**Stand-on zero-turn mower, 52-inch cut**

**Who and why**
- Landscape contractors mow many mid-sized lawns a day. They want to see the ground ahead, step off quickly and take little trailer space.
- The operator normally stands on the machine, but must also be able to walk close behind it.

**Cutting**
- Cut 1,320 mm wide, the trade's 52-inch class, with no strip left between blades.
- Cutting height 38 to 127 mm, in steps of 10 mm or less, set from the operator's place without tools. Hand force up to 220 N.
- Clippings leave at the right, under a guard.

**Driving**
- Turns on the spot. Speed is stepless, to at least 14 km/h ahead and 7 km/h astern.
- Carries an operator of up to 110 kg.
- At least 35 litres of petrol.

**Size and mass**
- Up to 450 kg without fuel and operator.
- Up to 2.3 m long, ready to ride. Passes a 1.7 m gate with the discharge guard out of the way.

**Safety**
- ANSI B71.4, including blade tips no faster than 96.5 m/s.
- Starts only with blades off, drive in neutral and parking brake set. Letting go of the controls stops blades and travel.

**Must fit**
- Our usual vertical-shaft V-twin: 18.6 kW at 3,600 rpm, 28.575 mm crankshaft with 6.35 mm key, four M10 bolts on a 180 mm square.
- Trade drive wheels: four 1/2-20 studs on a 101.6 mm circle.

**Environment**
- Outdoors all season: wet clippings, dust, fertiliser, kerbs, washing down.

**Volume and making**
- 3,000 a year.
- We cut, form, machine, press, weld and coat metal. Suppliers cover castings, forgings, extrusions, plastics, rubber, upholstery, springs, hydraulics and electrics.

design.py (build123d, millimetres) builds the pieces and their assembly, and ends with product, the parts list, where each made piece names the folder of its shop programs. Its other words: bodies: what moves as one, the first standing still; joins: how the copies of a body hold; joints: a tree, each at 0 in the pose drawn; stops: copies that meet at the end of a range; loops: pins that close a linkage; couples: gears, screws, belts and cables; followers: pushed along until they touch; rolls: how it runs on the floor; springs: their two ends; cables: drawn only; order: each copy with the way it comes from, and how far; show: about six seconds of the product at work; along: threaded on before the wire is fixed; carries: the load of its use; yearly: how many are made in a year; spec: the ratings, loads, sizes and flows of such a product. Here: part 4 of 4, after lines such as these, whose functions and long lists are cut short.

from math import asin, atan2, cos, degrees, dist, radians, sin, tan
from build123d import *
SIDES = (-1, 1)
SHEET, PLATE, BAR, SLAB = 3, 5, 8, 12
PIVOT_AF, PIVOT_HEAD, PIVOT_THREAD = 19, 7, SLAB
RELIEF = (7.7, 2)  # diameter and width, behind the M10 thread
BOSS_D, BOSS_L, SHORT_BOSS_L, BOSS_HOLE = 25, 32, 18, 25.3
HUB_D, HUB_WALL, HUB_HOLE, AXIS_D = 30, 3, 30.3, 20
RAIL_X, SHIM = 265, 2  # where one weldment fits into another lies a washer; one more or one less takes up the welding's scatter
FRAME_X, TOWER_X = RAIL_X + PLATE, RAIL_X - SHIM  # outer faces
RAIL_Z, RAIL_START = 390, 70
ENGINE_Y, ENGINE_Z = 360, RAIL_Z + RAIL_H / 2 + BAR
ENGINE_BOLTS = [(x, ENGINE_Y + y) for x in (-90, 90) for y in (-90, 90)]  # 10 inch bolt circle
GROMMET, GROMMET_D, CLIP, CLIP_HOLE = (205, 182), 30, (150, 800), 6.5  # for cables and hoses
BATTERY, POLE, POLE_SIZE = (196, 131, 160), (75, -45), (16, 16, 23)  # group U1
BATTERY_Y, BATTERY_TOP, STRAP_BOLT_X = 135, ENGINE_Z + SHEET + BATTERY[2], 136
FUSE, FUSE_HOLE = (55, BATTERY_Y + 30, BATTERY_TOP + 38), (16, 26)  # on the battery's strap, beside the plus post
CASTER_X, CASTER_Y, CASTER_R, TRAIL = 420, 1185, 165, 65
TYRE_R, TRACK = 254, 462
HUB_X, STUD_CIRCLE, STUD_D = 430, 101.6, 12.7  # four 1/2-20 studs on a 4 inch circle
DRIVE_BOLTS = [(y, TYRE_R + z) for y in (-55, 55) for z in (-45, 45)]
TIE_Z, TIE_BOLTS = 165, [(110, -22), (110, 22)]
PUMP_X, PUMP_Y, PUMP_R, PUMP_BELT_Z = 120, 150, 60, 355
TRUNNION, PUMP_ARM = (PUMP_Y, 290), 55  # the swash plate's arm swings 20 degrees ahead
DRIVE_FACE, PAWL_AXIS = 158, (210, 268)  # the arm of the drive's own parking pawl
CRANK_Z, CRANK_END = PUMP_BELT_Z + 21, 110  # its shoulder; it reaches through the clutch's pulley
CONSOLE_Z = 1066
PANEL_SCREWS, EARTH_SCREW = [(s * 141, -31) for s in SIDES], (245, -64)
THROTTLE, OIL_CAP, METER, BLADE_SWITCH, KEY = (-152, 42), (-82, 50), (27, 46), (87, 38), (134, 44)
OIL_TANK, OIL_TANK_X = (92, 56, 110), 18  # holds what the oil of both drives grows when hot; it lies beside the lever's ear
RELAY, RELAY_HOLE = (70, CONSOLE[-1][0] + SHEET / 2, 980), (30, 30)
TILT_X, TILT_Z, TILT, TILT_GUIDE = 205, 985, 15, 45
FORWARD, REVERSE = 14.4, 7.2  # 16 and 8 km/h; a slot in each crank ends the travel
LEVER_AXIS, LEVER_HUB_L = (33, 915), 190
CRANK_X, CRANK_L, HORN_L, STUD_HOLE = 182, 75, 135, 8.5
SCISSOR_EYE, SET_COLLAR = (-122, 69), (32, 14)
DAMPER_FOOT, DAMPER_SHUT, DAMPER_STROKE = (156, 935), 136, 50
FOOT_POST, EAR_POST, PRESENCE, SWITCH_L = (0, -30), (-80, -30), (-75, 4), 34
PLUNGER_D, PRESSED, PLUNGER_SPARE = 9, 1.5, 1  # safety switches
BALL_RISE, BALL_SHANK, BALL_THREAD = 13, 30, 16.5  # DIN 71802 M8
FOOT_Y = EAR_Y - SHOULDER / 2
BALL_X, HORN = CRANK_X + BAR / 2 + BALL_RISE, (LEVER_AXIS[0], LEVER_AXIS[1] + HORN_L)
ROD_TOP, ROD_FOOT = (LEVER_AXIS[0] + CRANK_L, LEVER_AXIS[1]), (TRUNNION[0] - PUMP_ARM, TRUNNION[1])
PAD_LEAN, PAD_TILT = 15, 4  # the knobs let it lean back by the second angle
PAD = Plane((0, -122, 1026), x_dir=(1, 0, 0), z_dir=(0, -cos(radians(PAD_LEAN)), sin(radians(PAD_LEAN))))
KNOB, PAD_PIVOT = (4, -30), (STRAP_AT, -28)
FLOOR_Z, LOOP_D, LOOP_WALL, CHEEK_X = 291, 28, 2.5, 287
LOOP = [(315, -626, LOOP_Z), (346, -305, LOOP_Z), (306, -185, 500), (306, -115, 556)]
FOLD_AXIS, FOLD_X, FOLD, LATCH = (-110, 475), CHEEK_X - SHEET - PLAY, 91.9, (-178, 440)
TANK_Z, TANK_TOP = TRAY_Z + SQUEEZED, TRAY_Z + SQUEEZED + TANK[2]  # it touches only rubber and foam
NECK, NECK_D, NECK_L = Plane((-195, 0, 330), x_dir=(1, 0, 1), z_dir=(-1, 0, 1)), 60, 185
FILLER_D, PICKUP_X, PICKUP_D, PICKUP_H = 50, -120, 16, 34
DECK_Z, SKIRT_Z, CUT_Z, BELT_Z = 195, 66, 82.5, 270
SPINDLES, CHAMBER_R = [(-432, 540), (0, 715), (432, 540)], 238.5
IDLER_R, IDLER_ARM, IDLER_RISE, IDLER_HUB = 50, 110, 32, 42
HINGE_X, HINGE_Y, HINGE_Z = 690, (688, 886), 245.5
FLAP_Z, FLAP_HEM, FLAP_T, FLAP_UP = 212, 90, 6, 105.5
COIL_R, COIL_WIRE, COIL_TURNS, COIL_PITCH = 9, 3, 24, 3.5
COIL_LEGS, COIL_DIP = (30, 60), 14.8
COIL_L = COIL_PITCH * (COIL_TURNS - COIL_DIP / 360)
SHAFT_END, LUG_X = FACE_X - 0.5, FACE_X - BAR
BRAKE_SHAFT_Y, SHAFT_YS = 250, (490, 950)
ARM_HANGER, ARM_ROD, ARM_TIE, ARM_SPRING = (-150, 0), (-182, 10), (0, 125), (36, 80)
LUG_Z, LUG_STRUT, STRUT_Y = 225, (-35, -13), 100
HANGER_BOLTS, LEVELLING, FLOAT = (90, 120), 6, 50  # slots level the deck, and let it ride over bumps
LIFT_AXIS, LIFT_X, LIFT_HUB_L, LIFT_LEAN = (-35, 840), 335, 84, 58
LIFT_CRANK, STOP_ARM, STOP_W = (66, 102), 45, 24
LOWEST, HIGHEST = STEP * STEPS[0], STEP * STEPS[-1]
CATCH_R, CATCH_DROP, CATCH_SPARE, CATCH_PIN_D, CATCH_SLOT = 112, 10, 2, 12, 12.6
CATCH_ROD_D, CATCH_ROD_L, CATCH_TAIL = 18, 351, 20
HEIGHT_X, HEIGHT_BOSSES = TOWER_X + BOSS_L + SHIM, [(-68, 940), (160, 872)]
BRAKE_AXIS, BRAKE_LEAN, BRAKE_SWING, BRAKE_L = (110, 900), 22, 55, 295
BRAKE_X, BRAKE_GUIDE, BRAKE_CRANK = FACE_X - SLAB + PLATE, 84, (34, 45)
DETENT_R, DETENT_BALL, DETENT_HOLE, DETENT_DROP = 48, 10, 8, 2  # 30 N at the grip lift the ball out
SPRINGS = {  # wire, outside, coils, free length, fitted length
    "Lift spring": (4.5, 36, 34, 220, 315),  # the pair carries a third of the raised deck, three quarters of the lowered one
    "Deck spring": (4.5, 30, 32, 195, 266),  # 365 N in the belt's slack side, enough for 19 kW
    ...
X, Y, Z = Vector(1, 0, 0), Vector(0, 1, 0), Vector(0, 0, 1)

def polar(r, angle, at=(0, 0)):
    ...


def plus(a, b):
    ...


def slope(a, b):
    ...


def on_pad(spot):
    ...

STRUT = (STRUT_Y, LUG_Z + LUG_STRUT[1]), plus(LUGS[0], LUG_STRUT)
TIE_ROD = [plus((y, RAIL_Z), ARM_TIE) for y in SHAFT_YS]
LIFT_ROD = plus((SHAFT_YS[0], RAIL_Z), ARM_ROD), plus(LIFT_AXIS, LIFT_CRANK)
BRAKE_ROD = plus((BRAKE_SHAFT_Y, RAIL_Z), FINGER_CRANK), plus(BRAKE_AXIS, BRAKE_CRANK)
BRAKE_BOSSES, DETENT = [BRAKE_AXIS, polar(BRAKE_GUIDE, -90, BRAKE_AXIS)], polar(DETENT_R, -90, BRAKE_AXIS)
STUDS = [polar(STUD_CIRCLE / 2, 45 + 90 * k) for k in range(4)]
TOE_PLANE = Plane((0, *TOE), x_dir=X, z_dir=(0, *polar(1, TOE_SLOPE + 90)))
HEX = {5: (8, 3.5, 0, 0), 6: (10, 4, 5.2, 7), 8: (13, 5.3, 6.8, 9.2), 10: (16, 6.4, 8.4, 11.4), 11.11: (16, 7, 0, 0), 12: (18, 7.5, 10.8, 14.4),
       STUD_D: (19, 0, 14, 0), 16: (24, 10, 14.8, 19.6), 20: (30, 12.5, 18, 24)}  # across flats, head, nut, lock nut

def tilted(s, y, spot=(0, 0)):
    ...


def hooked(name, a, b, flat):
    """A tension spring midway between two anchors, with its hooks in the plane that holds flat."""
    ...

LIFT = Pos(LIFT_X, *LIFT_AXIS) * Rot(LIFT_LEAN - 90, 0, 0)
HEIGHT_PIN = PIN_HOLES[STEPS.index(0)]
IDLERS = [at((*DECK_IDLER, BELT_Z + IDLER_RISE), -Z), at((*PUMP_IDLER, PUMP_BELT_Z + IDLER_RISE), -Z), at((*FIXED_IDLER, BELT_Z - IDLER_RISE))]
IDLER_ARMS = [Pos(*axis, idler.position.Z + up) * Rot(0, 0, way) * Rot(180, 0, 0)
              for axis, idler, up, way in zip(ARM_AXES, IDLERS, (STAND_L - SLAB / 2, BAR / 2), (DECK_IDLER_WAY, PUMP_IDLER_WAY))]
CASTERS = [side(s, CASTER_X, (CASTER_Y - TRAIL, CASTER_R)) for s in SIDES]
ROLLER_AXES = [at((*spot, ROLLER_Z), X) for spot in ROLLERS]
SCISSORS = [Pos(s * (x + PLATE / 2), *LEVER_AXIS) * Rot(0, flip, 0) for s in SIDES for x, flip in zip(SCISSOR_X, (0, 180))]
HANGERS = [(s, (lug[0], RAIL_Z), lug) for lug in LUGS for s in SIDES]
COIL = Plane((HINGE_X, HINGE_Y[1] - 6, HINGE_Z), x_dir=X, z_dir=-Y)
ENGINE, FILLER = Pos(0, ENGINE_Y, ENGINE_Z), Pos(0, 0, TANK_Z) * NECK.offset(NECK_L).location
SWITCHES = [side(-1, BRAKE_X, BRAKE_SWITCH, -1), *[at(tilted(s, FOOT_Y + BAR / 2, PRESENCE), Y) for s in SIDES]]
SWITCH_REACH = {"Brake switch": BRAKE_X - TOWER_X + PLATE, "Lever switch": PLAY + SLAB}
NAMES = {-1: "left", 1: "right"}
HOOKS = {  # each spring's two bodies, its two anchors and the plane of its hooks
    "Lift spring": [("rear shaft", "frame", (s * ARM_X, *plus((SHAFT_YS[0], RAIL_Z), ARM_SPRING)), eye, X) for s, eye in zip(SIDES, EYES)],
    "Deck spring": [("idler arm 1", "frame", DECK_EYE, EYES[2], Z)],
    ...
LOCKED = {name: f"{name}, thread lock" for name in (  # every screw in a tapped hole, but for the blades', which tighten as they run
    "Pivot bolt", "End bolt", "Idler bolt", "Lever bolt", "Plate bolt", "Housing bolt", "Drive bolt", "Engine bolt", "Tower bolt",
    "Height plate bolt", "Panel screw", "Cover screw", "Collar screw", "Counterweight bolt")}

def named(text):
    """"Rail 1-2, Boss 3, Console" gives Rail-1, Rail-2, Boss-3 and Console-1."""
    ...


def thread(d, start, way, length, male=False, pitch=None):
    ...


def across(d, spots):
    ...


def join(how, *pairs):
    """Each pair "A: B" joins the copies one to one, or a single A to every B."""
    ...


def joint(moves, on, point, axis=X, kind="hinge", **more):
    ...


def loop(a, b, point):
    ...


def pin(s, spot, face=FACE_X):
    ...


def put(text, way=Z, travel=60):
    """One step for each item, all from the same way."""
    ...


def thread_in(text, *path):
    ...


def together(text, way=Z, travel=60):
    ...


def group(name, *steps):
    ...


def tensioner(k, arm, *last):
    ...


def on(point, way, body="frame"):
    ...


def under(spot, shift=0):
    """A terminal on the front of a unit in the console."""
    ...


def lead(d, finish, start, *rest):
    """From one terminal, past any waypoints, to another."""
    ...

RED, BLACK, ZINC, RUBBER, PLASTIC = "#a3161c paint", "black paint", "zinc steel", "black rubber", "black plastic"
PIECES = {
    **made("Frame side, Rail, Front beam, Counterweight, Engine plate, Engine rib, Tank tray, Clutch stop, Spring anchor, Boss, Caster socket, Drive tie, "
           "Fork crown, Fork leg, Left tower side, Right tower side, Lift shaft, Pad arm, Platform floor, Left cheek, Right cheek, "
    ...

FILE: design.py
THREADS = {
    "Pivot bolt": [thread(10, (0, 0, -PIVOT_THREAD), Z, PIVOT_THREAD - RELIEF[1], True)],
    "Boss": [thread(10, (0, 0, 0), Z, BOSS_L)],
    "Short boss": [thread(10, (0, 0, 0), Z, SHORT_BOSS_L)],
    "Lift arm": across(10, [ARM_HANGER, ARM_ROD, ARM_TIE]),
    "Deck lug": across(10, [(0, 0), LUG_STRUT]),
    "Lift crank": across(10, [LIFT_CRANK]),
    "Tower nut": [thread(10, (0, 0, 0), Z, 8)],
    "Panel nut": [thread(6, (0, 0, 0), Z, 5)],
    "Lever ear": [thread(10, (x, -SLAB / 2, 0), Y, SLAB) for x in (0, -TILT_GUIDE)],
    "Engine": [thread(10, (x, y - ENGINE_Y, 0), Z, 28) for x, y in ENGINE_BOLTS],
    "Crankshaft": [thread(11.11, (0, 0, CRANK_Z - CRANK_END - ENGINE_Z), Z, 35)],
    "Clutch bolt": [thread(11.11, (0, 0, -38.1), Z, 36, True)],
    **{f"{NAMES[s].title()} drive": [thread(10, (s * RAIL_X, *spot), X * -s, 15) for spot in DRIVE_BOLTS]
       + [thread(10, (s * x, y, TIE_Z), Z, 20) for x, y in TIE_BOLTS] for s in SIDES},
    "Axle": [thread(STUD_D, stud, Z, 25, True) for stud in STUDS],
    "Lug nut": [thread(STUD_D, (0, 0, 0), Z, 14)],
    "Pump arm": [thread(8, (-PUMP_ARM, 0), -Z, BAR)],
    **{stud: [thread(8, (0, 0, -BALL_RISE), -Z, BALL_THREAD, True)] for stud in ("Ball stud", "Pump stud", "Damper stud")},
    **{socket: [thread(8, (BALL_SHANK, 0), -X, 14)] for socket in ("Ball socket", "Pump socket")},
    "Pump jam nut": [thread(8, (0, 0, 0), Z, HEX[8][2])],
    "Stud nut": [thread(8, (0, 0, 0), Z, 8)],
    "Shaft collar": [thread(6, (AXIS_D / 2, 0, SET_COLLAR[1] / 2), X, (SET_COLLAR[0] - AXIS_D) / 2)],
    "Detent body": [thread(16, (0, 0, 0.5), Z, SWITCH_REACH["Brake switch"] - 0.5, True, 1.5)],
    "Knob": [thread(10, (0, 0, 0), -Z, 20, True)],
    "Bumper": [thread(8, (0, 0, 0), -Z, 18, True)],
    "Latch body": [thread(16, (0, 0, 0), -Z, 18, True, 1.5)],
    **{switch: [thread(12, (0, 0, 2), Z, reach - 2, True, 1)] for switch, reach in SWITCH_REACH.items()},
    "Oil tank": [thread(32, (0, 0, 0), Z, 20, True, 2)],
    "Oil tank nut": [thread(32, (0, 0, 0), Z, 6, pitch=2)],
    "Oil cap": [thread(32, (0, 0, 0), Z, 9, pitch=2)],
}
for piece, threads in THREADS.items():
    PIECES[piece]["threads"] = threads

PAIRS = [(s, k, NAMES[s], f"{2 * k - 1}-{2 * k}") for k, s in enumerate(SIDES, 1)]  # side, copy, word, two copies
BODIES = {
    "engine": "Crankshaft, Engine pulley, Clutch rotor, Clutch bolt",  # the clutch's pulley turns only while its coil is live
    "key": "Key", "blade switch": "Blade knob", "throttle": "Throttle lever", "height pin": "Height pin",
    "fuel cap": "Fuel cap, Cap gasket", "fuel tap": "Fuel tap", "brake switch": "Switch plunger 1", "detent": "Detent ball",
    "pad": "Pad board, Pad foam, Pad cover, Pad welt 1-2, Pad hanger, Pad strap, Pad screw 1-6, Short boss 1-2, Pivot bolt 23-24",
    "platform": "Platform floor, Platform loop, Tube plug 1-2, Left cheek, Right cheek, Mat, Platform bush 1-2, "
                "Bumper 1-2, Bumper nut 1-2, Latch body",
    "latch": "Latch pin, Latch knob",
    "lift": "Lift hub, Lift crank, Lift lever, Height pointer, Lift grip, Hub bush 5-6, Pivot bolt 16",
    "catch": "Catch rod, Catch pin", "lift rod": "Lift rod", "tie rod": "Tie rod",
    "rear shaft": "Cross shaft 1, Lift arm 1-2, End washer 1-2, End bolt 1-2, Pivot bolt 1-2, Pivot bolt 13, Pivot bolt 15",
    "front shaft": "Cross shaft 2, Lift arm 3-4, End washer 3-4, End bolt 3-4, Pivot bolt 3-4, Pivot bolt 14",
    "brake": "Brake lever, Short boss 4, Brake grip, Pivot bolt 18", "brake rod": "Brake rod",
    "brake shaft": "Cross shaft 3, Left brake finger, Right brake finger, Finger spacer 1-2, Short boss 3, "
                   "End washer 5-6, End bolt 5-6, Pivot bolt 17, Spring post 5",
    "deck": "Deck top, Rear skirt, Front skirt, Baffle 1-2, Chute plate, Deck lug 1-4, Hinge ear 1-2, Roller cheek 1-4, "
            "Roller roof 1-2, Idler stand 2, Spindle housing 1-3, Housing bolt 1-12, Outer ring 1-6, "
            "Belt cover 1-2, Cover washer 1-6, Cover screw 1-6, Roller bolt 1-2, Roller nut 1-2, Hinge sleeve, Hinge bolt, Hinge nut, "
            "Idler hub 3, Idler bolt 3, Pivot bolt 5-8, Pivot bolt 11-12, Chute baffle, Baffle bolt, Baffle nut, "
            # the belt's rear loop stays on the clutch and the sprung idler; at the end heights it enters the clutch at 5.6 degrees
            "Roller sleeve 1-2, Deck belt",
    "deflector": "Deflector plate, Deflector hinge, Deflector, Deflector washer 1-4, Deflector bolt 1-4, Deflector nut 1-4",
    **{f"spindle {k}": f"Spindle shaft {k}, Inner ring {2 * k - 1}-{2 * k}, Spindle spacer {k}, Pulley key {k}, Spindle pulley {k}, Shaft nut {k}, "
                       f"Blade {k}, Blade spring washer {k}, Blade bolt {k}" for k in (1, 2, 3)},
    **{f"idler arm {k}": f"{arm}, Arm hub {k}, Arm bush {2 * k - 1}-{2 * k}, Idler hub {k}, Idler bolt {k}"
       for k, arm in enumerate(("Deck idler arm, Idler stand 1", "Idler arm, Idler nut"), 1)},
    **{f"scissor {k}": f"Scissor arm {k}" for k in (1, 2, 3, 4)},
    **{f"idler {k}": f"Idler {k}" for k in (1, 2, 3)},
    **{f"hanger {k}": f"Hanger {k}, Hanger foot {k}, Plate bolt {2 * k + 3}-{2 * k + 4}" for k in (1, 2, 3, 4)},
}
HUNG = {"rear float.slide": 0, "front float.slide": 0}  # on even ground
JOINTS = [
    joint("engine", "frame", (0, ENGINE_Y, ENGINE_Z), -Z),
    # the key stays at off (0) and run (40), but springs back from start (80)
    joint("key", "frame", (*KEY, CONSOLE_Z), -Z, range=[0, 80], holds_by=named("Key switch, Key")),
    joint("blade switch", "frame", (*BLADE_SWITCH, CONSOLE_Z), Z, "slide", range=[0, 8], holds_by=named("Blade switch, Blade knob")),
    joint("throttle", "frame", (*THROTTLE, CONSOLE_Z - 20), -X, range=[0, 25], holds_by=named("Throttle, Throttle lever")),
    # after its quarter turn the cap lifts off
    joint("fuel cap", "frame", FILLER.position, NECK.z_dir, range=[0, 90], holds_by=named("Cap gasket, Fuel tank")),
    joint("fuel tap", "frame", (PICKUP_X, 0, TANK_TOP + PICKUP_H), Z, range=[0, 90], holds_by=named("Fuel pickup, Fuel tap")),
    # with the knobs right out the pad swings on, until its foot meets the tank's clamp
    joint("pad", "frame", (0, *on_pad(PAD_PIVOT)), range=[0, PAD_TILT], after={"left knob": 180, "right knob": 180},
          holds_by=named("Knob, Pad hanger")),
    joint("platform", "frame", (0, *FOLD_AXIS), -X, range=[0, FOLD], after={"latch": 10}),
    # the ramp pushes the pin back as the platform folds up, and it springs into its hole
    joint("latch", "platform", (CHEEK_X, *LATCH), kind="slide", range=[0, 10]),
    # the pin's sprung ball keeps it in; it is moved to the hole for each height, and the lever rises off it at any time
    joint("height pin", "frame", (HEIGHT_X, *HEIGHT_PIN), kind="slide", range=[0, 110], comes_out=True),
    joint("lift", "frame", (LIFT_X, *LIFT_AXIS), range=[LOWEST, HIGHEST], after={"height pin": 110, **HUNG},
          holds_by=named("Height pin, Lift crank")),
    # the catch springs into its notch by itself when the lever is right back, and the thumb pushes it out
    joint("catch", "lift", (LIFT * Pos(0, 0, CATCH_R)).position, (0, *polar(1, LIFT_LEAN)), "slide", range=[-CATCH_SPARE, CATCH_DROP],
          after={"lift": HIGHEST, **HUNG}),
    joint("lift rod", "lift", pin(1, LIFT_ROD[1])),
    joint("left strut", "frame", pin(-1, STRUT[0], LUG_X)),
    joint("right strut", "frame", pin(1, STRUT[0], LUG_X)),
    joint("deck", "left strut", pin(-1, STRUT[1], LUG_X)),
    *[joint(f"hanger {k}", "deck", pin(s, lug, LUG_X)) for k, (s, _, lug) in enumerate(HANGERS, 1)],
    # the deck hangs by the upper ends of the hangers' slots; over a bump they rise on the shafts' bolts
    *[joint(shaft, f"hanger {k}", pin(*HANGERS[k - 1][:2]), -Z, "turn-slide", about=X, range={"slide": [0, FLOAT]},
            after={"lift": 0, f"{other} float.slide": 0}, holds_by="load") | {"name": f"{name} float"}
      for k, shaft, name, other in ((1, "rear shaft", "rear", "front"), (3, "front shaft", "front", "rear"))],
    joint("tie rod", "rear shaft", pin(1, TIE_ROD[0])),
    joint("brake", "frame", pin(-1, BRAKE_AXIS, BRAKE_X), range=[0, BRAKE_SWING], holds_by=named("Detent ball, Brake lever")),
    joint("detent", "frame", (-BRAKE_X, *DETENT), -X, "slide", range=[-DETENT_DROP - 0.5, 1]),
    joint("brake switch", "frame", SWITCHES[0].position, -X, "slide", range=[-PRESSED - PLUNGER_SPARE, 0]),
    joint("brake rod", "brake", pin(-1, BRAKE_ROD[1], BRAKE_X + SHORT_BOSS_L)),
    joint("brake shaft", "frame", (0, BRAKE_SHAFT_Y, RAIL_Z)),
    joint("deflector", "deck", (HINGE_X, sum(HINGE_Y) / 2, HINGE_Z), -Y, range=[0, FLAP_UP]),
    *[joint(f"spindle {k}", "deck", (*spot, DECK_Z), -Z) for k, spot in enumerate(SPINDLES, 1)],
    # the arms are pulled back to fit the belts, and swing on past 0 as these wear
    joint("idler arm 1", "frame", IDLER_ARMS[0].position, Z, range=[-10, 0]),
    joint("idler arm 2", "frame", IDLER_ARMS[1].position, -Z, range=[-10, 0]),
    *[joint(f"idler {k}", on, (p * Pos(0, 0, IDLER_RISE)).position, -Z)
      for k, on, p in zip((1, 2, 3), ("idler arm 1", "idler arm 2", "deck"), IDLERS)],
]
LOOPS = [loop("lift rod", "rear shaft", pin(1, LIFT_ROD[0])), loop("tie rod", "front shaft", pin(1, TIE_ROD[1])),
         loop("right strut", "deck", pin(1, STRUT[1], LUG_X)), loop("brake rod", "brake shaft", pin(-1, BRAKE_ROD[0], BRAKE_X + SHORT_BOSS_L)),
         *[loop(shaft, "frame", (0, y, RAIL_Z)) for shaft, y in zip(("rear shaft", "front shaft"), SHAFT_YS)],
         *[loop(f"hanger {k}", shaft, pin(*HANGERS[k - 1][:2])) | {"type": "slot", "along": Z}
           for k, shaft in ((2, "rear shaft"), (4, "front shaft"))]]
STOPS = [("pad", 0, "Pad hanger, Knob"), ("pad", PAD_TILT, "Pad hanger, Knob"), *[("fuel cap", end, "Fuel cap, Fuel tank") for end in (0, 90)],
         ("platform", 0, "Bumper, Tank tray"), ("platform", FOLD, "Platform loop, Pad arm"),
         ("height pin", 0, "Height pin, Height plate"), ("lift", LOWEST, "Catch pin, Height plate"), ("lift", HIGHEST, "Catch pin, Height plate"),
         ("catch", -CATCH_SPARE, "Catch pin, Lift lever"), ("catch", CATCH_DROP, "Catch pin, Lift lever"),
         ("brake", 0, "Brake lever, Pivot bolt 20"), ("brake", BRAKE_SWING, "Brake lever, Pivot bolt 20"),
         *[(f"{name} float.slide", end, f"Hanger {k}, Pivot bolt {k}") for name, k in (("rear", 1), ("front", 3)) for end in (0, FLOAT)],
         ("deflector", 0, "Deflector plate, Chute plate"), ("deflector", FLAP_UP, "Deflector hinge, Chute plate")]
FOLLOWERS = [("brake switch", "Switch plunger 1, Brake lever", 1), ("detent", "Detent ball, Brake lever", 1)]
for s, k, word, two in PAIRS:
    BODIES |= {
        f"{word} wheel": f"Axle {k}, Rim {k}, Tyre {k}, Lug nut {4 * k - 3}-{4 * k}",
        f"{word} fork": f"Fork crown {k}, Fork leg {two}, Caster stem {k}, Inner ring {5 + 2 * k}-{6 + 2 * k}, "
                        f"Bearing spacer {k}, Shaft nut {3 + k}, Caster sleeve {k}, Caster bolt {k}, Caster nut {k}",
        f"{word} caster": f"Caster rim {k}, Caster tyre {k}",
        f"{word} drive": f"Lever hub {k}, Lever crank {k}, Lever ear {k}, Hub bush {two}, Neutral pin {k}, Ball stud {k}, Stud nut {k}, "
                         f"Damper stud {2 + k}, Stud nut {6 + k}, Spring post {2 + k}, Pivot bolt {24 + k}, Pivot bolt {26 + k}, Lever switch {k}",
        f"{word} lever": f"Lever foot {k}, Lever block {k}, Drive lever {k}, Lever grip {k}, Lever bolt {two}, Spring post {k}",
        f"{word} switch": f"Switch plunger {1 + k}", f"{word} damper": f"Damper tube {k}", f"{word} damper rod": f"Damper rod {k}",
        f"{word} rod": f"Control rod {k}, Ball socket {k}, Pump socket {k}, Jam nut {k}, Pump jam nut {k}",
        f"{word} pump arm": f"Pump arm {k}, Pump stud {k}, Stud nut {2 + k}", f"{word} brake arm": f"Brake arm {k}",
        f"{word} pump": f"Pump pulley {k}", f"{word} strut": f"Strut {k}", f"{word} knob": f"Knob {k}", f"roller {k}": f"Roller {k}",
    }
    JOINTS += [
        joint(f"{word} wheel", "frame", (s * (HUB_X - 50), 0, TYRE_R), -X),
        joint(f"{word} fork", "frame", (s * CASTER_X, CASTER_Y, RAIL_Z), Z),
        joint(f"{word} caster", f"{word} fork", CASTERS[k - 1].position, -X),
        joint(f"{word} drive", "frame", (s * CRANK_X, *LEVER_AXIS), -X, range=[-REVERSE, FORWARD], after={f"{word} lever": TILT}),
        joint(f"{word} lever", f"{word} drive", tilted(s, FOOT_Y), Y * -s, range=[0, TILT]),
        joint(f"{word} switch", f"{word} drive", SWITCHES[k].position, -Y, "slide", range=[-PLUNGER_SPARE, PRESSED]),
        joint(f"scissor {2 * k - 1}", "frame", SCISSORS[2 * k - 2].position, -X, range=[0, FORWARD]),
        joint(f"scissor {2 * k}", "frame", SCISSORS[2 * k - 1].position, X, range=[0, REVERSE]),
        joint(f"{word} rod", f"{word} drive", (s * BALL_X, *ROD_TOP)),
        joint(f"{word} damper", "frame", (s * BALL_X, *DAMPER_FOOT)),
        joint(f"{word} damper rod", f"{word} damper", (s * BALL_X, *HORN), (0, *polar(1, slope(DAMPER_FOOT, HORN))), "slide"),
        joint(f"{word} pump arm", "frame", (s * CRANK_X, *TRUNNION)),
        joint(f"{word} brake arm", "frame", (s * CRANK_X, *PAWL_AXIS), range=[0, 26]),
        joint(f"{word} pump", "frame", (s * PUMP_X, PUMP_Y, PUMP_BELT_Z), -Z),
        joint(f"{word} knob", "frame", (s * TOWER_X, *on_pad(KNOB)), X * s, "screw", pitch=1.5, range=[0, 4320], comes_out=True),
        joint(f"roller {k}", "deck", ROLLER_AXES[k - 1].position),
    ]
    LOOPS += [loop(f"{word} rod", f"{word} pump arm", (s * BALL_X, *ROD_FOOT)) | {"type": "ball"},
              loop(f"{word} damper rod", f"{word} drive", (s * BALL_X, *HORN)) | {"type": "ball"}]
    STOPS += [*[(f"{word} drive", end, f"Lever crank {k}, Lever shaft 2") for end in (-REVERSE, FORWARD)],
              *[(f"scissor {n}", 0, f"Scissor arm {n}, Lever shaft 2") for n in (2 * k - 1, 2 * k)],
              *[(f"{word} lever", end, f"Lever foot {k}, Pivot bolt {26 + k}") for end in (0, TILT)]]
    FOLLOWERS += [(f"{word} brake arm", f"Brake arm {k}, {word.title()} brake finger", -1),
                  (f"{word} switch", f"Switch plunger {1 + k}, Lever foot {k}", 1),
                  *[(f"scissor {n}", f"Scissor arm {n}, Neutral pin {k}", -1) for n in (2 * k - 1, 2 * k)]]

JOINS = [
    # MIG seams; those of the lift shaft lie inside the tower and those of the arm posts in their holes, clear of the hubs' bushes
    *join("weld", "Engine plate: Rail 1-2, Clutch stop, Deck stop 1-2, Spring anchor 4, Arm post 1-2, Battery tray",
          "Front beam: Rail 1-2, Caster socket 1-2, Boss 9-10", "Rail 2: Spring anchor 3", "Frame side 2: Latch ramp",
          "Rail 1-2: Frame side 1-2", "Rail 1-2: Spring anchor 1-2", "Tank tray: Frame side 1-2",
          "Frame side 1-2: Boss 1-2", "Frame side 1-2: Boss 3-4", *[f"Engine rib {k}: Engine plate, Rail 1-2" for k in (1, 2)],
          "Fork crown 1-2: Caster stem 1-2", "Fork crown 1-2: Fork leg 1-4", "Guard foot: Guard hoop",
          "Left tower side: Console, Tank clamp, Lift shaft, Rear bar, Front bar, Pad arm 1, Boss 5-6, Tower nut 1-4",
          "Right tower side: Console, Tank clamp, Lift shaft, Rear bar, Front bar, Pad arm 2, Boss 7-8, Tower nut 5-8",
          "Console: Panel nut 1-3, Damper tab 1-2", "Drive lever 1-2: Lever block 1-2", "Left brake finger, Brake lever: Short boss 3-4",
          "Lever hub 1-2: Lever crank 1-2", "Lever hub 1-2: Lever ear 1-2", "Lever crank 1-2: Lever ear 1-2",
          "Arm hub 1-2: Deck idler arm, Idler arm", "Pad strap: Short boss 1-2", "Lift hub: Lift crank, Lift lever",
          "Lift lever: Height pointer",
          "Platform loop: Platform floor, Left cheek, Right cheek", "Platform floor: Left cheek, Right cheek",
          "Deck top: Rear skirt, Front skirt, Baffle 1-2, Chute plate, Deck lug 1-4, Hinge ear 1-2, Roller cheek 1-4",
          "Deck idler arm, Deck top: Idler stand 1-2", "Roller roof 1-2: Roller cheek 1-4", "Deflector plate: Deflector hinge"),
    *join("press", "Spindle housing 1-3, Caster socket 1-2: Outer ring 2, Outer ring 4, Outer ring 6-7, Outer ring 9",
          "Spindle shaft 1-3: Inner ring 1-6", "Caster socket 1-2: Dust cap 1-2", "Battery: Terminal boot", "Lever crank 1-2: Neutral pin 1-2",
          "Lever hub 1-2, Lift hub: Hub bush 1-6", "Arm hub 1-2: Arm bush 1-4", "Rail 1-2, Rail 1-2, Rail 1-2: Shaft bush 1-6",
          "Left cheek, Right cheek: Platform bush 1-2", "Catch rod: Catch pin", "Fuel tank: Fuel pickup",
          "Platform loop: Tube plug 1-2",
          "Lever foot 1-2, Lever ear 1-2, Right brake finger, Frame side 2: Spring post 1-6",
          "Drive lever 1-2, Lift lever, Brake lever: Lever grip 1-2, Lift grip, Brake grip"),
    # the cover's hem is also stapled behind the board
    *join("glue", "Platform floor: Mat", "Tank clamp: Tank cushion 1-3", "Tank tray: Tank cushion 4", "Battery strap: Battery cushion",
          "Pad board: Pad foam, Pad cover"),
    *join("sew", "Pad cover: Pad welt 1-2"),
    *join("snap", "Console: Key switch, Blade switch, Throttle, Hour meter, Blade relay", "Battery strap: Fuse", "Engine plate: Grommet 1-2",
          "Tank tray: Tank mount 1-2", "Left tower side, Right tower side: Cable clip 1-2"),
]

# Order of assembly; each weldment is coated before anything is fitted to it
UP_LEVER, UP_ROD, DOWN_DAMPER = [Vector(0, *polar(1, way)) for way in (LIFT_LEAN, slope(ROD_FOOT, ROD_TOP), slope(HORN, DAMPER_FOOT))]
DECK = put("Deck top") + put("Rear skirt, Front skirt, Baffle 1-2", -Z, 130) + put("Chute plate", X)
DECK += put("Deck lug 1-4, Hinge ear 1-2, Roller cheek 1-4, Roller roof 1-2, Idler stand 2", Z, 150)
for k in (1, 2, 3):
    DECK += group(f"spindle {k}", put(f"Spindle housing {k}"), together(f"Outer ring {2 * k - 1}, Inner ring {2 * k - 1}", -Z),
                  put(f"Spindle spacer {k}", Z, 120), together(f"Outer ring {2 * k}, Inner ring {2 * k}"), put(f"Spindle shaft {k}", -Z, 190),
                  put(f"Pulley key {k}", X), put(f"Spindle pulley {k}, Shaft nut {k}", Z, 70)) + put(f"@spindle {k}", Z, 130)
DECK += put("Chute baffle", -Z, 130) + put("Baffle bolt")
DECK += put("Baffle nut, Housing bolt 1-12, Blade 1-3, Blade spring washer 1-3, Blade bolt 1-3", -Z, 130)
DECK += together("Roller 1-2, Roller sleeve 1-2", -Z, 130) + put("Roller bolt 1-2", X, 95) + put("Roller nut 1-2", -X, 25)
DECK += together("Idler hub 3, Idler 3") + put("Idler bolt 3", Z, 70)
DECK += group("deflector", put("Deflector plate, Deflector hinge"), put("Deflector, Deflector washer 1-4, Deflector bolt 1-4", -Z, 100),
              put("Deflector nut 1-4, Deflector spring"), put("Hinge sleeve", Y, 210))

DECK += put("@deflector", X) + put("Hinge bolt", -Y, 230) + put("Hinge nut", Y)

TOWER = put("Left tower side") + put("Boss 5-6, Pad arm 1", -X)
TOWER += group("right side", put("Right tower side, Boss 7-8, Pad arm 2", X), put("Tower nut 5-8", -X))
TOWER += group("console", put("Console, Panel nut 1-3, Damper tab 1-2", -Z, 130))
TOWER += put("Tower nut 1-4, Tank clamp, @console, @right side", X) + put("Lift shaft", X, 550) + put("Rear bar, Front bar", Z, 90)
TOWER += put("Tank cushion 1-3", -Z, 200) + thread_in("Oil tank", Z * -150, Y * 200)

FRAME = put("Engine plate") + put("Rail 1-2, Clutch stop, Deck stop 1-2, Spring anchor 3-4, Arm post 1-2", -Z)
FRAME += group("front axle", put("Front beam"), put("Caster socket 1-2, Boss 9-10", Z, 120)) + put("@front axle", Y)  # bored before it joins the rails
FRAME += put("Spring anchor 1-2, Engine rib 1-2, Battery tray", Z, 120) + put("Frame side 1, Boss 1, Boss 3", -X)
FRAME += put("Tank tray, Frame side 2, Boss 2, Boss 4, Latch ramp, Spring post 6", X) + put("Grommet 1-2, Tank mount 1-2, Tank cushion 4")
FRAME += together("Engine, Engine shroud, Muffler, Crankshaft", Z, 250)
FRAME += put("Engine bolt 1-4", -Z) + tensioner(2, "Idler arm", put("Idler nut")) + put("Pump spring, Engine pulley", -Z, 180)
FRAME += tensioner(1, "Deck idler arm, Idler stand 1") + thread_in("Deck spring", Z * -30, Y * -45, Z * -100)

HANGING, CENTRING, CONTROLS, FINISH = group("left finger", put("Left brake finger, Short boss 3", -X)), [], [], []
for s, k, word, two in PAIRS:
    FRAME += together(f"{word.title()} drive, Axle {k}, Pump pulley {k}, Pump arm {k}, Brake arm {k}", -Z, 250)
    FRAME += put(f"Drive bolt {4 * k - 3}-{4 * k}", X * s, 25)
    FRAME += put(f"Shaft bush {k}, Shaft bush {2 + k}, Shaft bush {4 + k}", X * s)
    FRAME += together(f"Outer ring {5 + 2 * k}, Inner ring {5 + 2 * k}", -Z) + put(f"Bearing spacer {k}", Z, 100)
    FRAME += together(f"Outer ring {6 + 2 * k}, Inner ring {6 + 2 * k}")
    FRAME += group(f"{word} fork", put(f"Caster stem {k}, Fork crown {k}, Fork leg {two}", -Z))
    FRAME += put(f"@{word} fork", -Z, 140) + put(f"Shaft nut {3 + k}, Dust cap {k}")
    FRAME += together(f"Caster sleeve {k}, Caster rim {k}, Caster tyre {k}", -Z, 220)
    FRAME += put(f"Caster bolt {k}", X * s, 190) + put(f"Caster nut {k}", X * -s)
    HANGING += put(f"Lift arm {k}, Lift arm {2 + k}, Finger spacer {k}, " + ("@left finger" if s < 0 else "Right brake finger"), X * s, 120)
    for name, count in (("End washer", 3), ("End bolt", 3), ("Hanger foot", 2), ("Hanger", 2), ("Strut", 1), ("Pivot bolt", 6), ("Lift spring", 1)):
        HANGING += put(", ".join(f"{name} {k + 2 * n}" for n in range(count)), X * s)
    HANGING += put(f"Plate bolt {2 * k + 3}-{2 * k + 4}, Plate bolt {2 * k + 7}-{2 * k + 8}", X * s, 17)
    TOWER += group(f"{word} control", put(f"Lever hub {k}, Lever crank {k}", X * s, 100), put(f"Lever ear {k}"), put(f"Hub bush {2 * k - 1}", X * -s),
                   put(f"Hub bush {2 * k}, Neutral pin {k}, Lever foot {k}", X * s, 120),
                   put(f"Pivot bolt {24 + k}, Pivot bolt {26 + k}, Spring post {k}, Spring post {2 + k}", -Y),
                   put(f"Return spring {k}", X * -s, 120))
    TOWER += thread_in(f"@{word} control", Y * 77 - Z * 35, X * -15 * s, Z * -520)
    TOWER += thread_in(f"Scissor arm {2 * k - 1}, Scissor arm {2 * k}, Shaft collar {k}", X * 15 * s, Z * -25, Y * -250)
    CENTRING += put(f"Collar screw {k}", -Z, 20) + thread_in(f"Neutral spring {k}", X * 25 * s, Z * -25, Y * -150)
    CENTRING += [{"put": named(f"Damper tube {k}, Damper rod {k}, Damper stud {k}, Damper stud {2 + k}"),
                  "path": [X * 17 * s, Z * 8, DOWN_DAMPER * 250]}]
    CENTRING += thread_in(f"Stud nut {4 + k}, Stud nut {6 + k}", X * -10 * s, DOWN_DAMPER * 250)
    CENTRING += [{"put": named(f"Lever switch {k}, Switch plunger {1 + k}"), "path": [Y * 15, Z * -450]}]
    CONTROLS += put(f"Tower bolt {3 * k - 2}-{3 * k}", X * s)
    CONTROLS += group(f"{word} lever", put(f"Lever block {k}, Drive lever {k}"), [{"put": [f"Lever grip-{k}"], "along": f"Drive lever-{k}"}])
    CONTROLS += put(f"@{word} lever", Z, 120) + thread_in(f"Lever bolt {two}", Y * -31, Z * 250)
    CONTROLS += group(f"{word} rod", put(f"Control rod {k}, Jam nut {k}", UP_ROD), put(f"Pump jam nut {k}", -UP_ROD),
                      together(f"Ball socket {k}, Ball stud {k}", UP_ROD), together(f"Pump socket {k}, Pump stud {k}", -UP_ROD))
    CONTROLS += thread_in(f"@{word} rod", X * 17 * s, UP_ROD * -30, X * -3 * s, UP_ROD * -560, X * 4 * s, UP_ROD * -120)
    CONTROLS += thread_in(f"Stud nut {k}, Stud nut {2 + k}", X * -10 * s, Z * -150)
    FINISH += put(f"Pivot bolt {20 + k}, Pivot bolt {22 + k}, Knob {k}", X * s)
    FINISH += together(f"Rim {k}, Tyre {k}", X * s, 200) + put(f"Lug nut {4 * k - 3}-{4 * k}", X * s)
TOWER += put("Lever shaft 1-2", X, 550) + put("End bolt 10-11", -X) + CENTRING
TOWER += [{"put": named(text), "path": [X * 20, Y * 150]} for text in ("Brake switch, Switch plunger 1", "Detent body, Detent ball")]
TOWER += group("brake lever", put("Brake lever, Short boss 4", -X), put("Brake grip", (0, *polar(1, BRAKE_LEAN)), 110))
TOWER += put("@brake lever, Pivot bolt 19-20, Cable clip 2", -X) + put("Cable clip 1", X) + put("Blade relay", Y)
TOWER += together("Key switch, Key, Blade switch, Blade knob, Throttle, Throttle lever, Hour meter")
TOWER += put("Oil tank nut, Oil cap, Control panel, Panel screw 1-2") + thread_in("Panel screw 3", Z * 15, Y * -60)

PLATFORM = put("Platform floor, Platform loop") + put("Left cheek, Right cheek", Y) + put("Mat")
PLATFORM += put("Platform bush 1", X) + put("Platform bush 2", -X) + put("Tube plug 1-2", Vector(LOOP[3]) - LOOP[2])
PLATFORM += put("Bumper 1-2", -TOE_PLANE.z_dir) + put("Bumper nut 1-2", TOE_PLANE.z_dir) + together("Latch body, Latch pin, Latch knob", X)

ORDER = [  # the belts are endless, and are laid on with their idlers pulled back
    *FRAME, *put("Counterweight 1, Counterweight 2, Counterweight 3, Counterweight bolt 1-2", Z, 100),
    *put("Drive tie, Drive bolt 9-12", -Z), {"put": named("Pump belt"), "in_place": "wound"},
    *together("Clutch rotor, Clutch field", -Z, 100), *put("Clutch bolt", -Z, 80),
    *put("Cross shaft 1-3", X, 600), *group("hold-down", put("Battery strap, Battery cushion", -Z, 180), put("Fuse", Y)),
    *put("Battery, @hold-down, Plate bolt 3-4, Terminal boot, Fuel tank", Z, 400), *together("Fuel pickup, Fuel tap", Z, 400),
    *group("guard", put("Guard foot, Guard hoop")), *put("@guard", Y, 200), *thread_in("Plate bolt 1-2", Z * 30, Y * 200),
    *group("deck", DECK), *put("@deck", -Z, 300), *HANGING, {"put": named("Deck belt"), "in_place": "wound"},
    *put("Belt cover 1-2, Cover washer 1-6, Cover screw 1-6", Z, 300),
    *group("tower", TOWER), *put("@tower", Z, 300), *put("Shim washer 1-6", -Z), *CONTROLS,
    *group("lift lever", put("Lift hub, Lift crank", -X), put("Lift lever, Height pointer", UP_LEVER), put("Hub bush 5", -X),
           put("Hub bush 6", X)),
    *put("@lift lever, End washer 7, End bolt 7, Tie rod, Spring post 5, Return spring 3", X, 100),
    *thread_in("Lift rod, Pivot bolt 16", X * 22, Y * 150), *put("Pivot bolt 13-15, Shim washer 11-12", X),
    *put("Height plate", Y, 300), *put("Catch spring, Catch rod, Lift grip", UP_LEVER, 430), *put("Height plate bolt 1-2, Catch pin, Height pin", X),
    *put("Brake rod, Pivot bolt 17-18", -X),
    {"put": named("Fuel cap, Cap gasket"), "turn": {"at": FILLER.position, "axis": NECK.z_dir, "angle": 90}, "from": NECK.z_dir, "travel": 30},
    *group("platform", PLATFORM), *group("strap", put("Pad strap, Short boss 1-2", -PAD.z_dir)),
    *group("cover", put("Pad cover, Pad welt 1-2", PAD.z_dir, 80)),
    *group("pad", put("Pad board, Pad foam, @cover", PAD.z_dir), put("Pad hanger, @strap, Pad screw 1-6", -PAD.z_dir)),
    *put("@platform, @pad", -Y, 200), *put("Shim washer 7-10"), *FINISH,
]

# Wiring and hoses. The engine cranks only with the blades off, the brake set and both levers locked in neutral, and it stops
# if a lever leaves its notch while the brake is set. The blade relay picks up only while the blade switch is off, and holds itself only
# while the right lever is held in: once the operator has let go, the switch must be pushed off and pulled again.
MINUS, PLUS = [on((s * POLE[0], BATTERY_Y + POLE[1], BATTERY_TOP + POLE_SIZE[2]), Z) for s in SIDES]
STARTER, STARTER_COIL = [on((x, ENGINE_Y - 125, ENGINE_Z + 160), Z) for x in (160, 180)]
GOVERNOR, FUEL_INLET, EARTH, IGNITION = [on((*polar(60, angle, (x, ENGINE_Y - 80)), ENGINE_Z + 180), polar(1, angle))
                                         for x, angle in ((-80, 195), (-80, 215), (-80, 235), (80, 300))]
FUSE_OUT, FUSE_IN = [on(Vector(FUSE) + (0, -35, 7 * s), -Y) for s in SIDES]
RELAY_IN, RELAY_OUT, COIL_IN, COIL_OUT = [on(Vector(RELAY) + (x, -35, z), -Y) for z in (7, -7) for x in (7, -7)]
KEY_IN, KEY_RUN, START_IN, START_OUT = [under(KEY, x) for x in (9, 3, -3, -9)]
BREAK_IN, BREAK_OUT, BLADES_OFF, BLADES_COMMON, BLADES_ON = [under(BLADE_SWITCH, x) for x in (8, 4, 0, -4, -8)]
(BRAKE_COMMON, BRAKE_OFF, BRAKE_SET), (LEFT_COMMON, _, LEFT_LOCKED), (RIGHT_COMMON, RIGHT_HELD, RIGHT_LOCKED) = [
    [on((p * Pos(*polar(5, 120 * k), SWITCH_L)).position, Plane(p).z_dir, body) for k in range(3)]
    for p, body in zip(SWITCHES, ("frame", "left drive", "right drive"))]
CLUTCH_IN, CLUTCH_OUT = [on((*polar(62, 210, (0, ENGINE_Y)), BELT_Z + z), polar(1, 210)) for z in (45, 51)]
LIVE, RETURN = "red plastic", PLASTIC


def loom(s, angle):
    """Across under the console and down through the clip on side s; the angle is the lead's place in the bundle."""
    x, y = polar(7, angle, (s * (TOWER_X - PLATE - 19.5), CLIP[0]))
    return on((s * 155, y, 900), X * s - Z), on((x, y, CLIP[1]), -Z)


def across_tower(y):
    """A lead's way from right to left, under the console."""
    return on((0, y, 1000), -X)


def grommet(s, angle):
    """Down through the engine plate, and on past the pump's fan and the brake finger."""
    return [on((*polar(5.5, angle, (s * GROMMET[0], GROMMET[1])), z), -Z) for z in (ENGINE_Z, 300)]


CABLES = [
    lead(8, LIVE, PLUS, STARTER),
    lead(8, RETURN, MINUS, EARTH),
    lead(3, LIVE, PLUS, FUSE_IN),
    lead(3, LIVE, KEY_IN, *loom(1, 200), on((120, 112, 660), -X - Z), FUSE_OUT),
    lead(3, LIVE, KEY_RUN, under(METER, 15)),
    lead(3, RETURN, under(METER, -15), *loom(-1, 340), MINUS),
    lead(3, LIVE, KEY_RUN, RIGHT_COMMON),
    lead(3, LIVE, RIGHT_LOCKED, across_tower(112), LEFT_COMMON),
    lead(3, LIVE, LEFT_LOCKED, BRAKE_COMMON),
    lead(3, LIVE, KEY_RUN, across_tower(116), on((-150, 164, 900), -X - Z), BRAKE_OFF),
    lead(3, LIVE, BRAKE_COMMON, *loom(1, 250), IGNITION),
    lead(3, LIVE, START_IN, across_tower(120), on((-150, 168, 900), -X - Z), BRAKE_SET),
    lead(3, LIVE, START_OUT, BREAK_IN),
    lead(3, LIVE, BREAK_OUT, *loom(1, 300), STARTER_COIL),
    lead(3, LIVE, RIGHT_HELD, RELAY_IN),
    lead(3, LIVE, RELAY_IN, BLADES_OFF),
    lead(3, LIVE, BLADES_COMMON, COIL_IN),
    lead(3, LIVE, RELAY_OUT, BLADES_COMMON),
    lead(3, RETURN, COIL_OUT, under(METER, -15)),
    lead(3, RETURN, COIL_OUT, on((130, -80, 1040), X), on((*EARTH_SCREW, CONSOLE_Z - 12), -Z)),
    lead(3, LIVE, BLADES_ON, *loom(-1, 210), *grommet(-1, 240), on((-200, 260, 290), Y), CLUTCH_IN),
    lead(3, RETURN, MINUS, *grommet(-1, 300), on((-195, 260, 290), Y), CLUTCH_OUT),
    lead(5, RUBBER, under(THROTTLE), *loom(-1, 270), GOVERNOR),  # throttle cable
    lead(12, RUBBER, on((PICKUP_X, 25, TANK_TOP + 17), Y), FUEL_INLET),
    *[lead(10, RUBBER, on((*plus(OIL_CAP, (14 * s, OIL_TANK[1] / 2)), CONSOLE_Z - 100), Y), *loom(s, 90), *grommet(s, 90),
           on((s * DRIVE_FACE, GROMMET[1], 225), X * s)) for s in SIDES],  # oil hoses
    lead(4, "white plastic", on((HEIGHT_X + BAR + 10, HEIGHT_PIN[0], HEIGHT_PIN[1] - 10), -Z, "height pin"),
         on((315, -40, 740), -Y), on((TOWER_X, -90, 900), X - 3 * Z)),  # lanyard
]
BELTS = [("Pump", "Engine pulley", {"left pump": "Pump pulley 1", "right pump": "Pump pulley 2", "idler 2": "Idler 2"}),
         ("Deck", "Clutch rotor", {"idler 1": "Idler 1", "idler 3": "Idler 3", **{f"spindle {k}": f"Spindle pulley {k}" for k in (1, 2, 3)}})]

product = {
    "name": "Stand-on zero-turn mower, 52 inch",
    "yearly": 3000,
    "pieces": {LOCKED.get(name, name): piece for name, piece in PIECES.items()},
    "bodies": {"frame": named("Engine plate"), **{body: named(text) for body, text in BODIES.items()}},
    "joins": JOINS,
    "joints": JOINTS,
    "loops": LOOPS,
    "stops": [{"joint": name, "at": end, "between": named(pair)} for name, end, pair in STOPS],
    # no belt is crossed: the idlers turn the other way because they run on its back
    "couples": [{"follows": follows, "drive": "engine", "between": named(f"{wheel}, {driver}"), "belt": f"{belt} belt-1",
                 "crossed": "idler" in follows} for belt, driver, wheels in BELTS for follows, wheel in wheels.items()],
    "followers": [{"joint": name, "between": named(pair), "toward": way} for name, pair, way in FOLLOWERS],
    "springs": [
        *[{"copy": f"{name}-{k}", "from": [a, (line := hooked(name, *hook)).origin], "to": [b, line.offset(SPRINGS[name][4]).origin]}
          for name in HOOKS for k, (a, b, *hook) in enumerate(HOOKS[name], 1)],
        {"copy": "Catch spring-1", "from": ["lift", (LIFT * Pos(0, 0, HUB_D / 2)).position],
         "to": ["catch", (LIFT * Pos(0, 0, CATCH_R - CATCH_TAIL)).position]},
        {"copy": "Deflector spring-1", "from": ["deck", COIL.from_local_coords((-15, -COIL_R, 0))],
         "to": ["deflector", COIL.from_local_coords((*polar(COIL_LEGS[1], -COIL_DIP, polar(COIL_R, -90 - COIL_DIP)), COIL_L))]},
    ],
    # each pump turns its wheel through the oil in its drive, and its arm sets speed and direction
    "rolls": {"along": Y, "wheels": [["left wheel", "Tyre-1"], ["right wheel", "Tyre-2"],
                                     ["left caster", "Caster tyre-1"], ["right caster", "Caster tyre-2"]]},
    "cables": CABLES,
    "order": ORDER,
    "carries": [{"on": named("Mat"), "newtons": 1200}],
    "spec": {"size": [1925, 1750, 1215], "grams": 443000, "volts": 12,
             "mates": [[rim, f"PCD {STUD_CIRCLE}"] for rim in named("Rim 1-2")]},
    "show": [{"move": {"brake": BRAKE_SWING, "lift": HIGHEST, **HUNG}, "seconds": 1},
             {"move": {"key": 80, "throttle": 25}, "seconds": 0.5},
             {"move": {"key": 40, "brake": 0, "lift": 0, "left lever": TILT, "right lever": TILT, **HUNG}, "seconds": 1.2},
             {"move": {"left drive": FORWARD, "right drive": FORWARD, "blade switch": 8}, "seconds": 0.5},
             {"move": {"engine": 1440, "roll": 900}, "seconds": 2.8, "steady": True}],
}
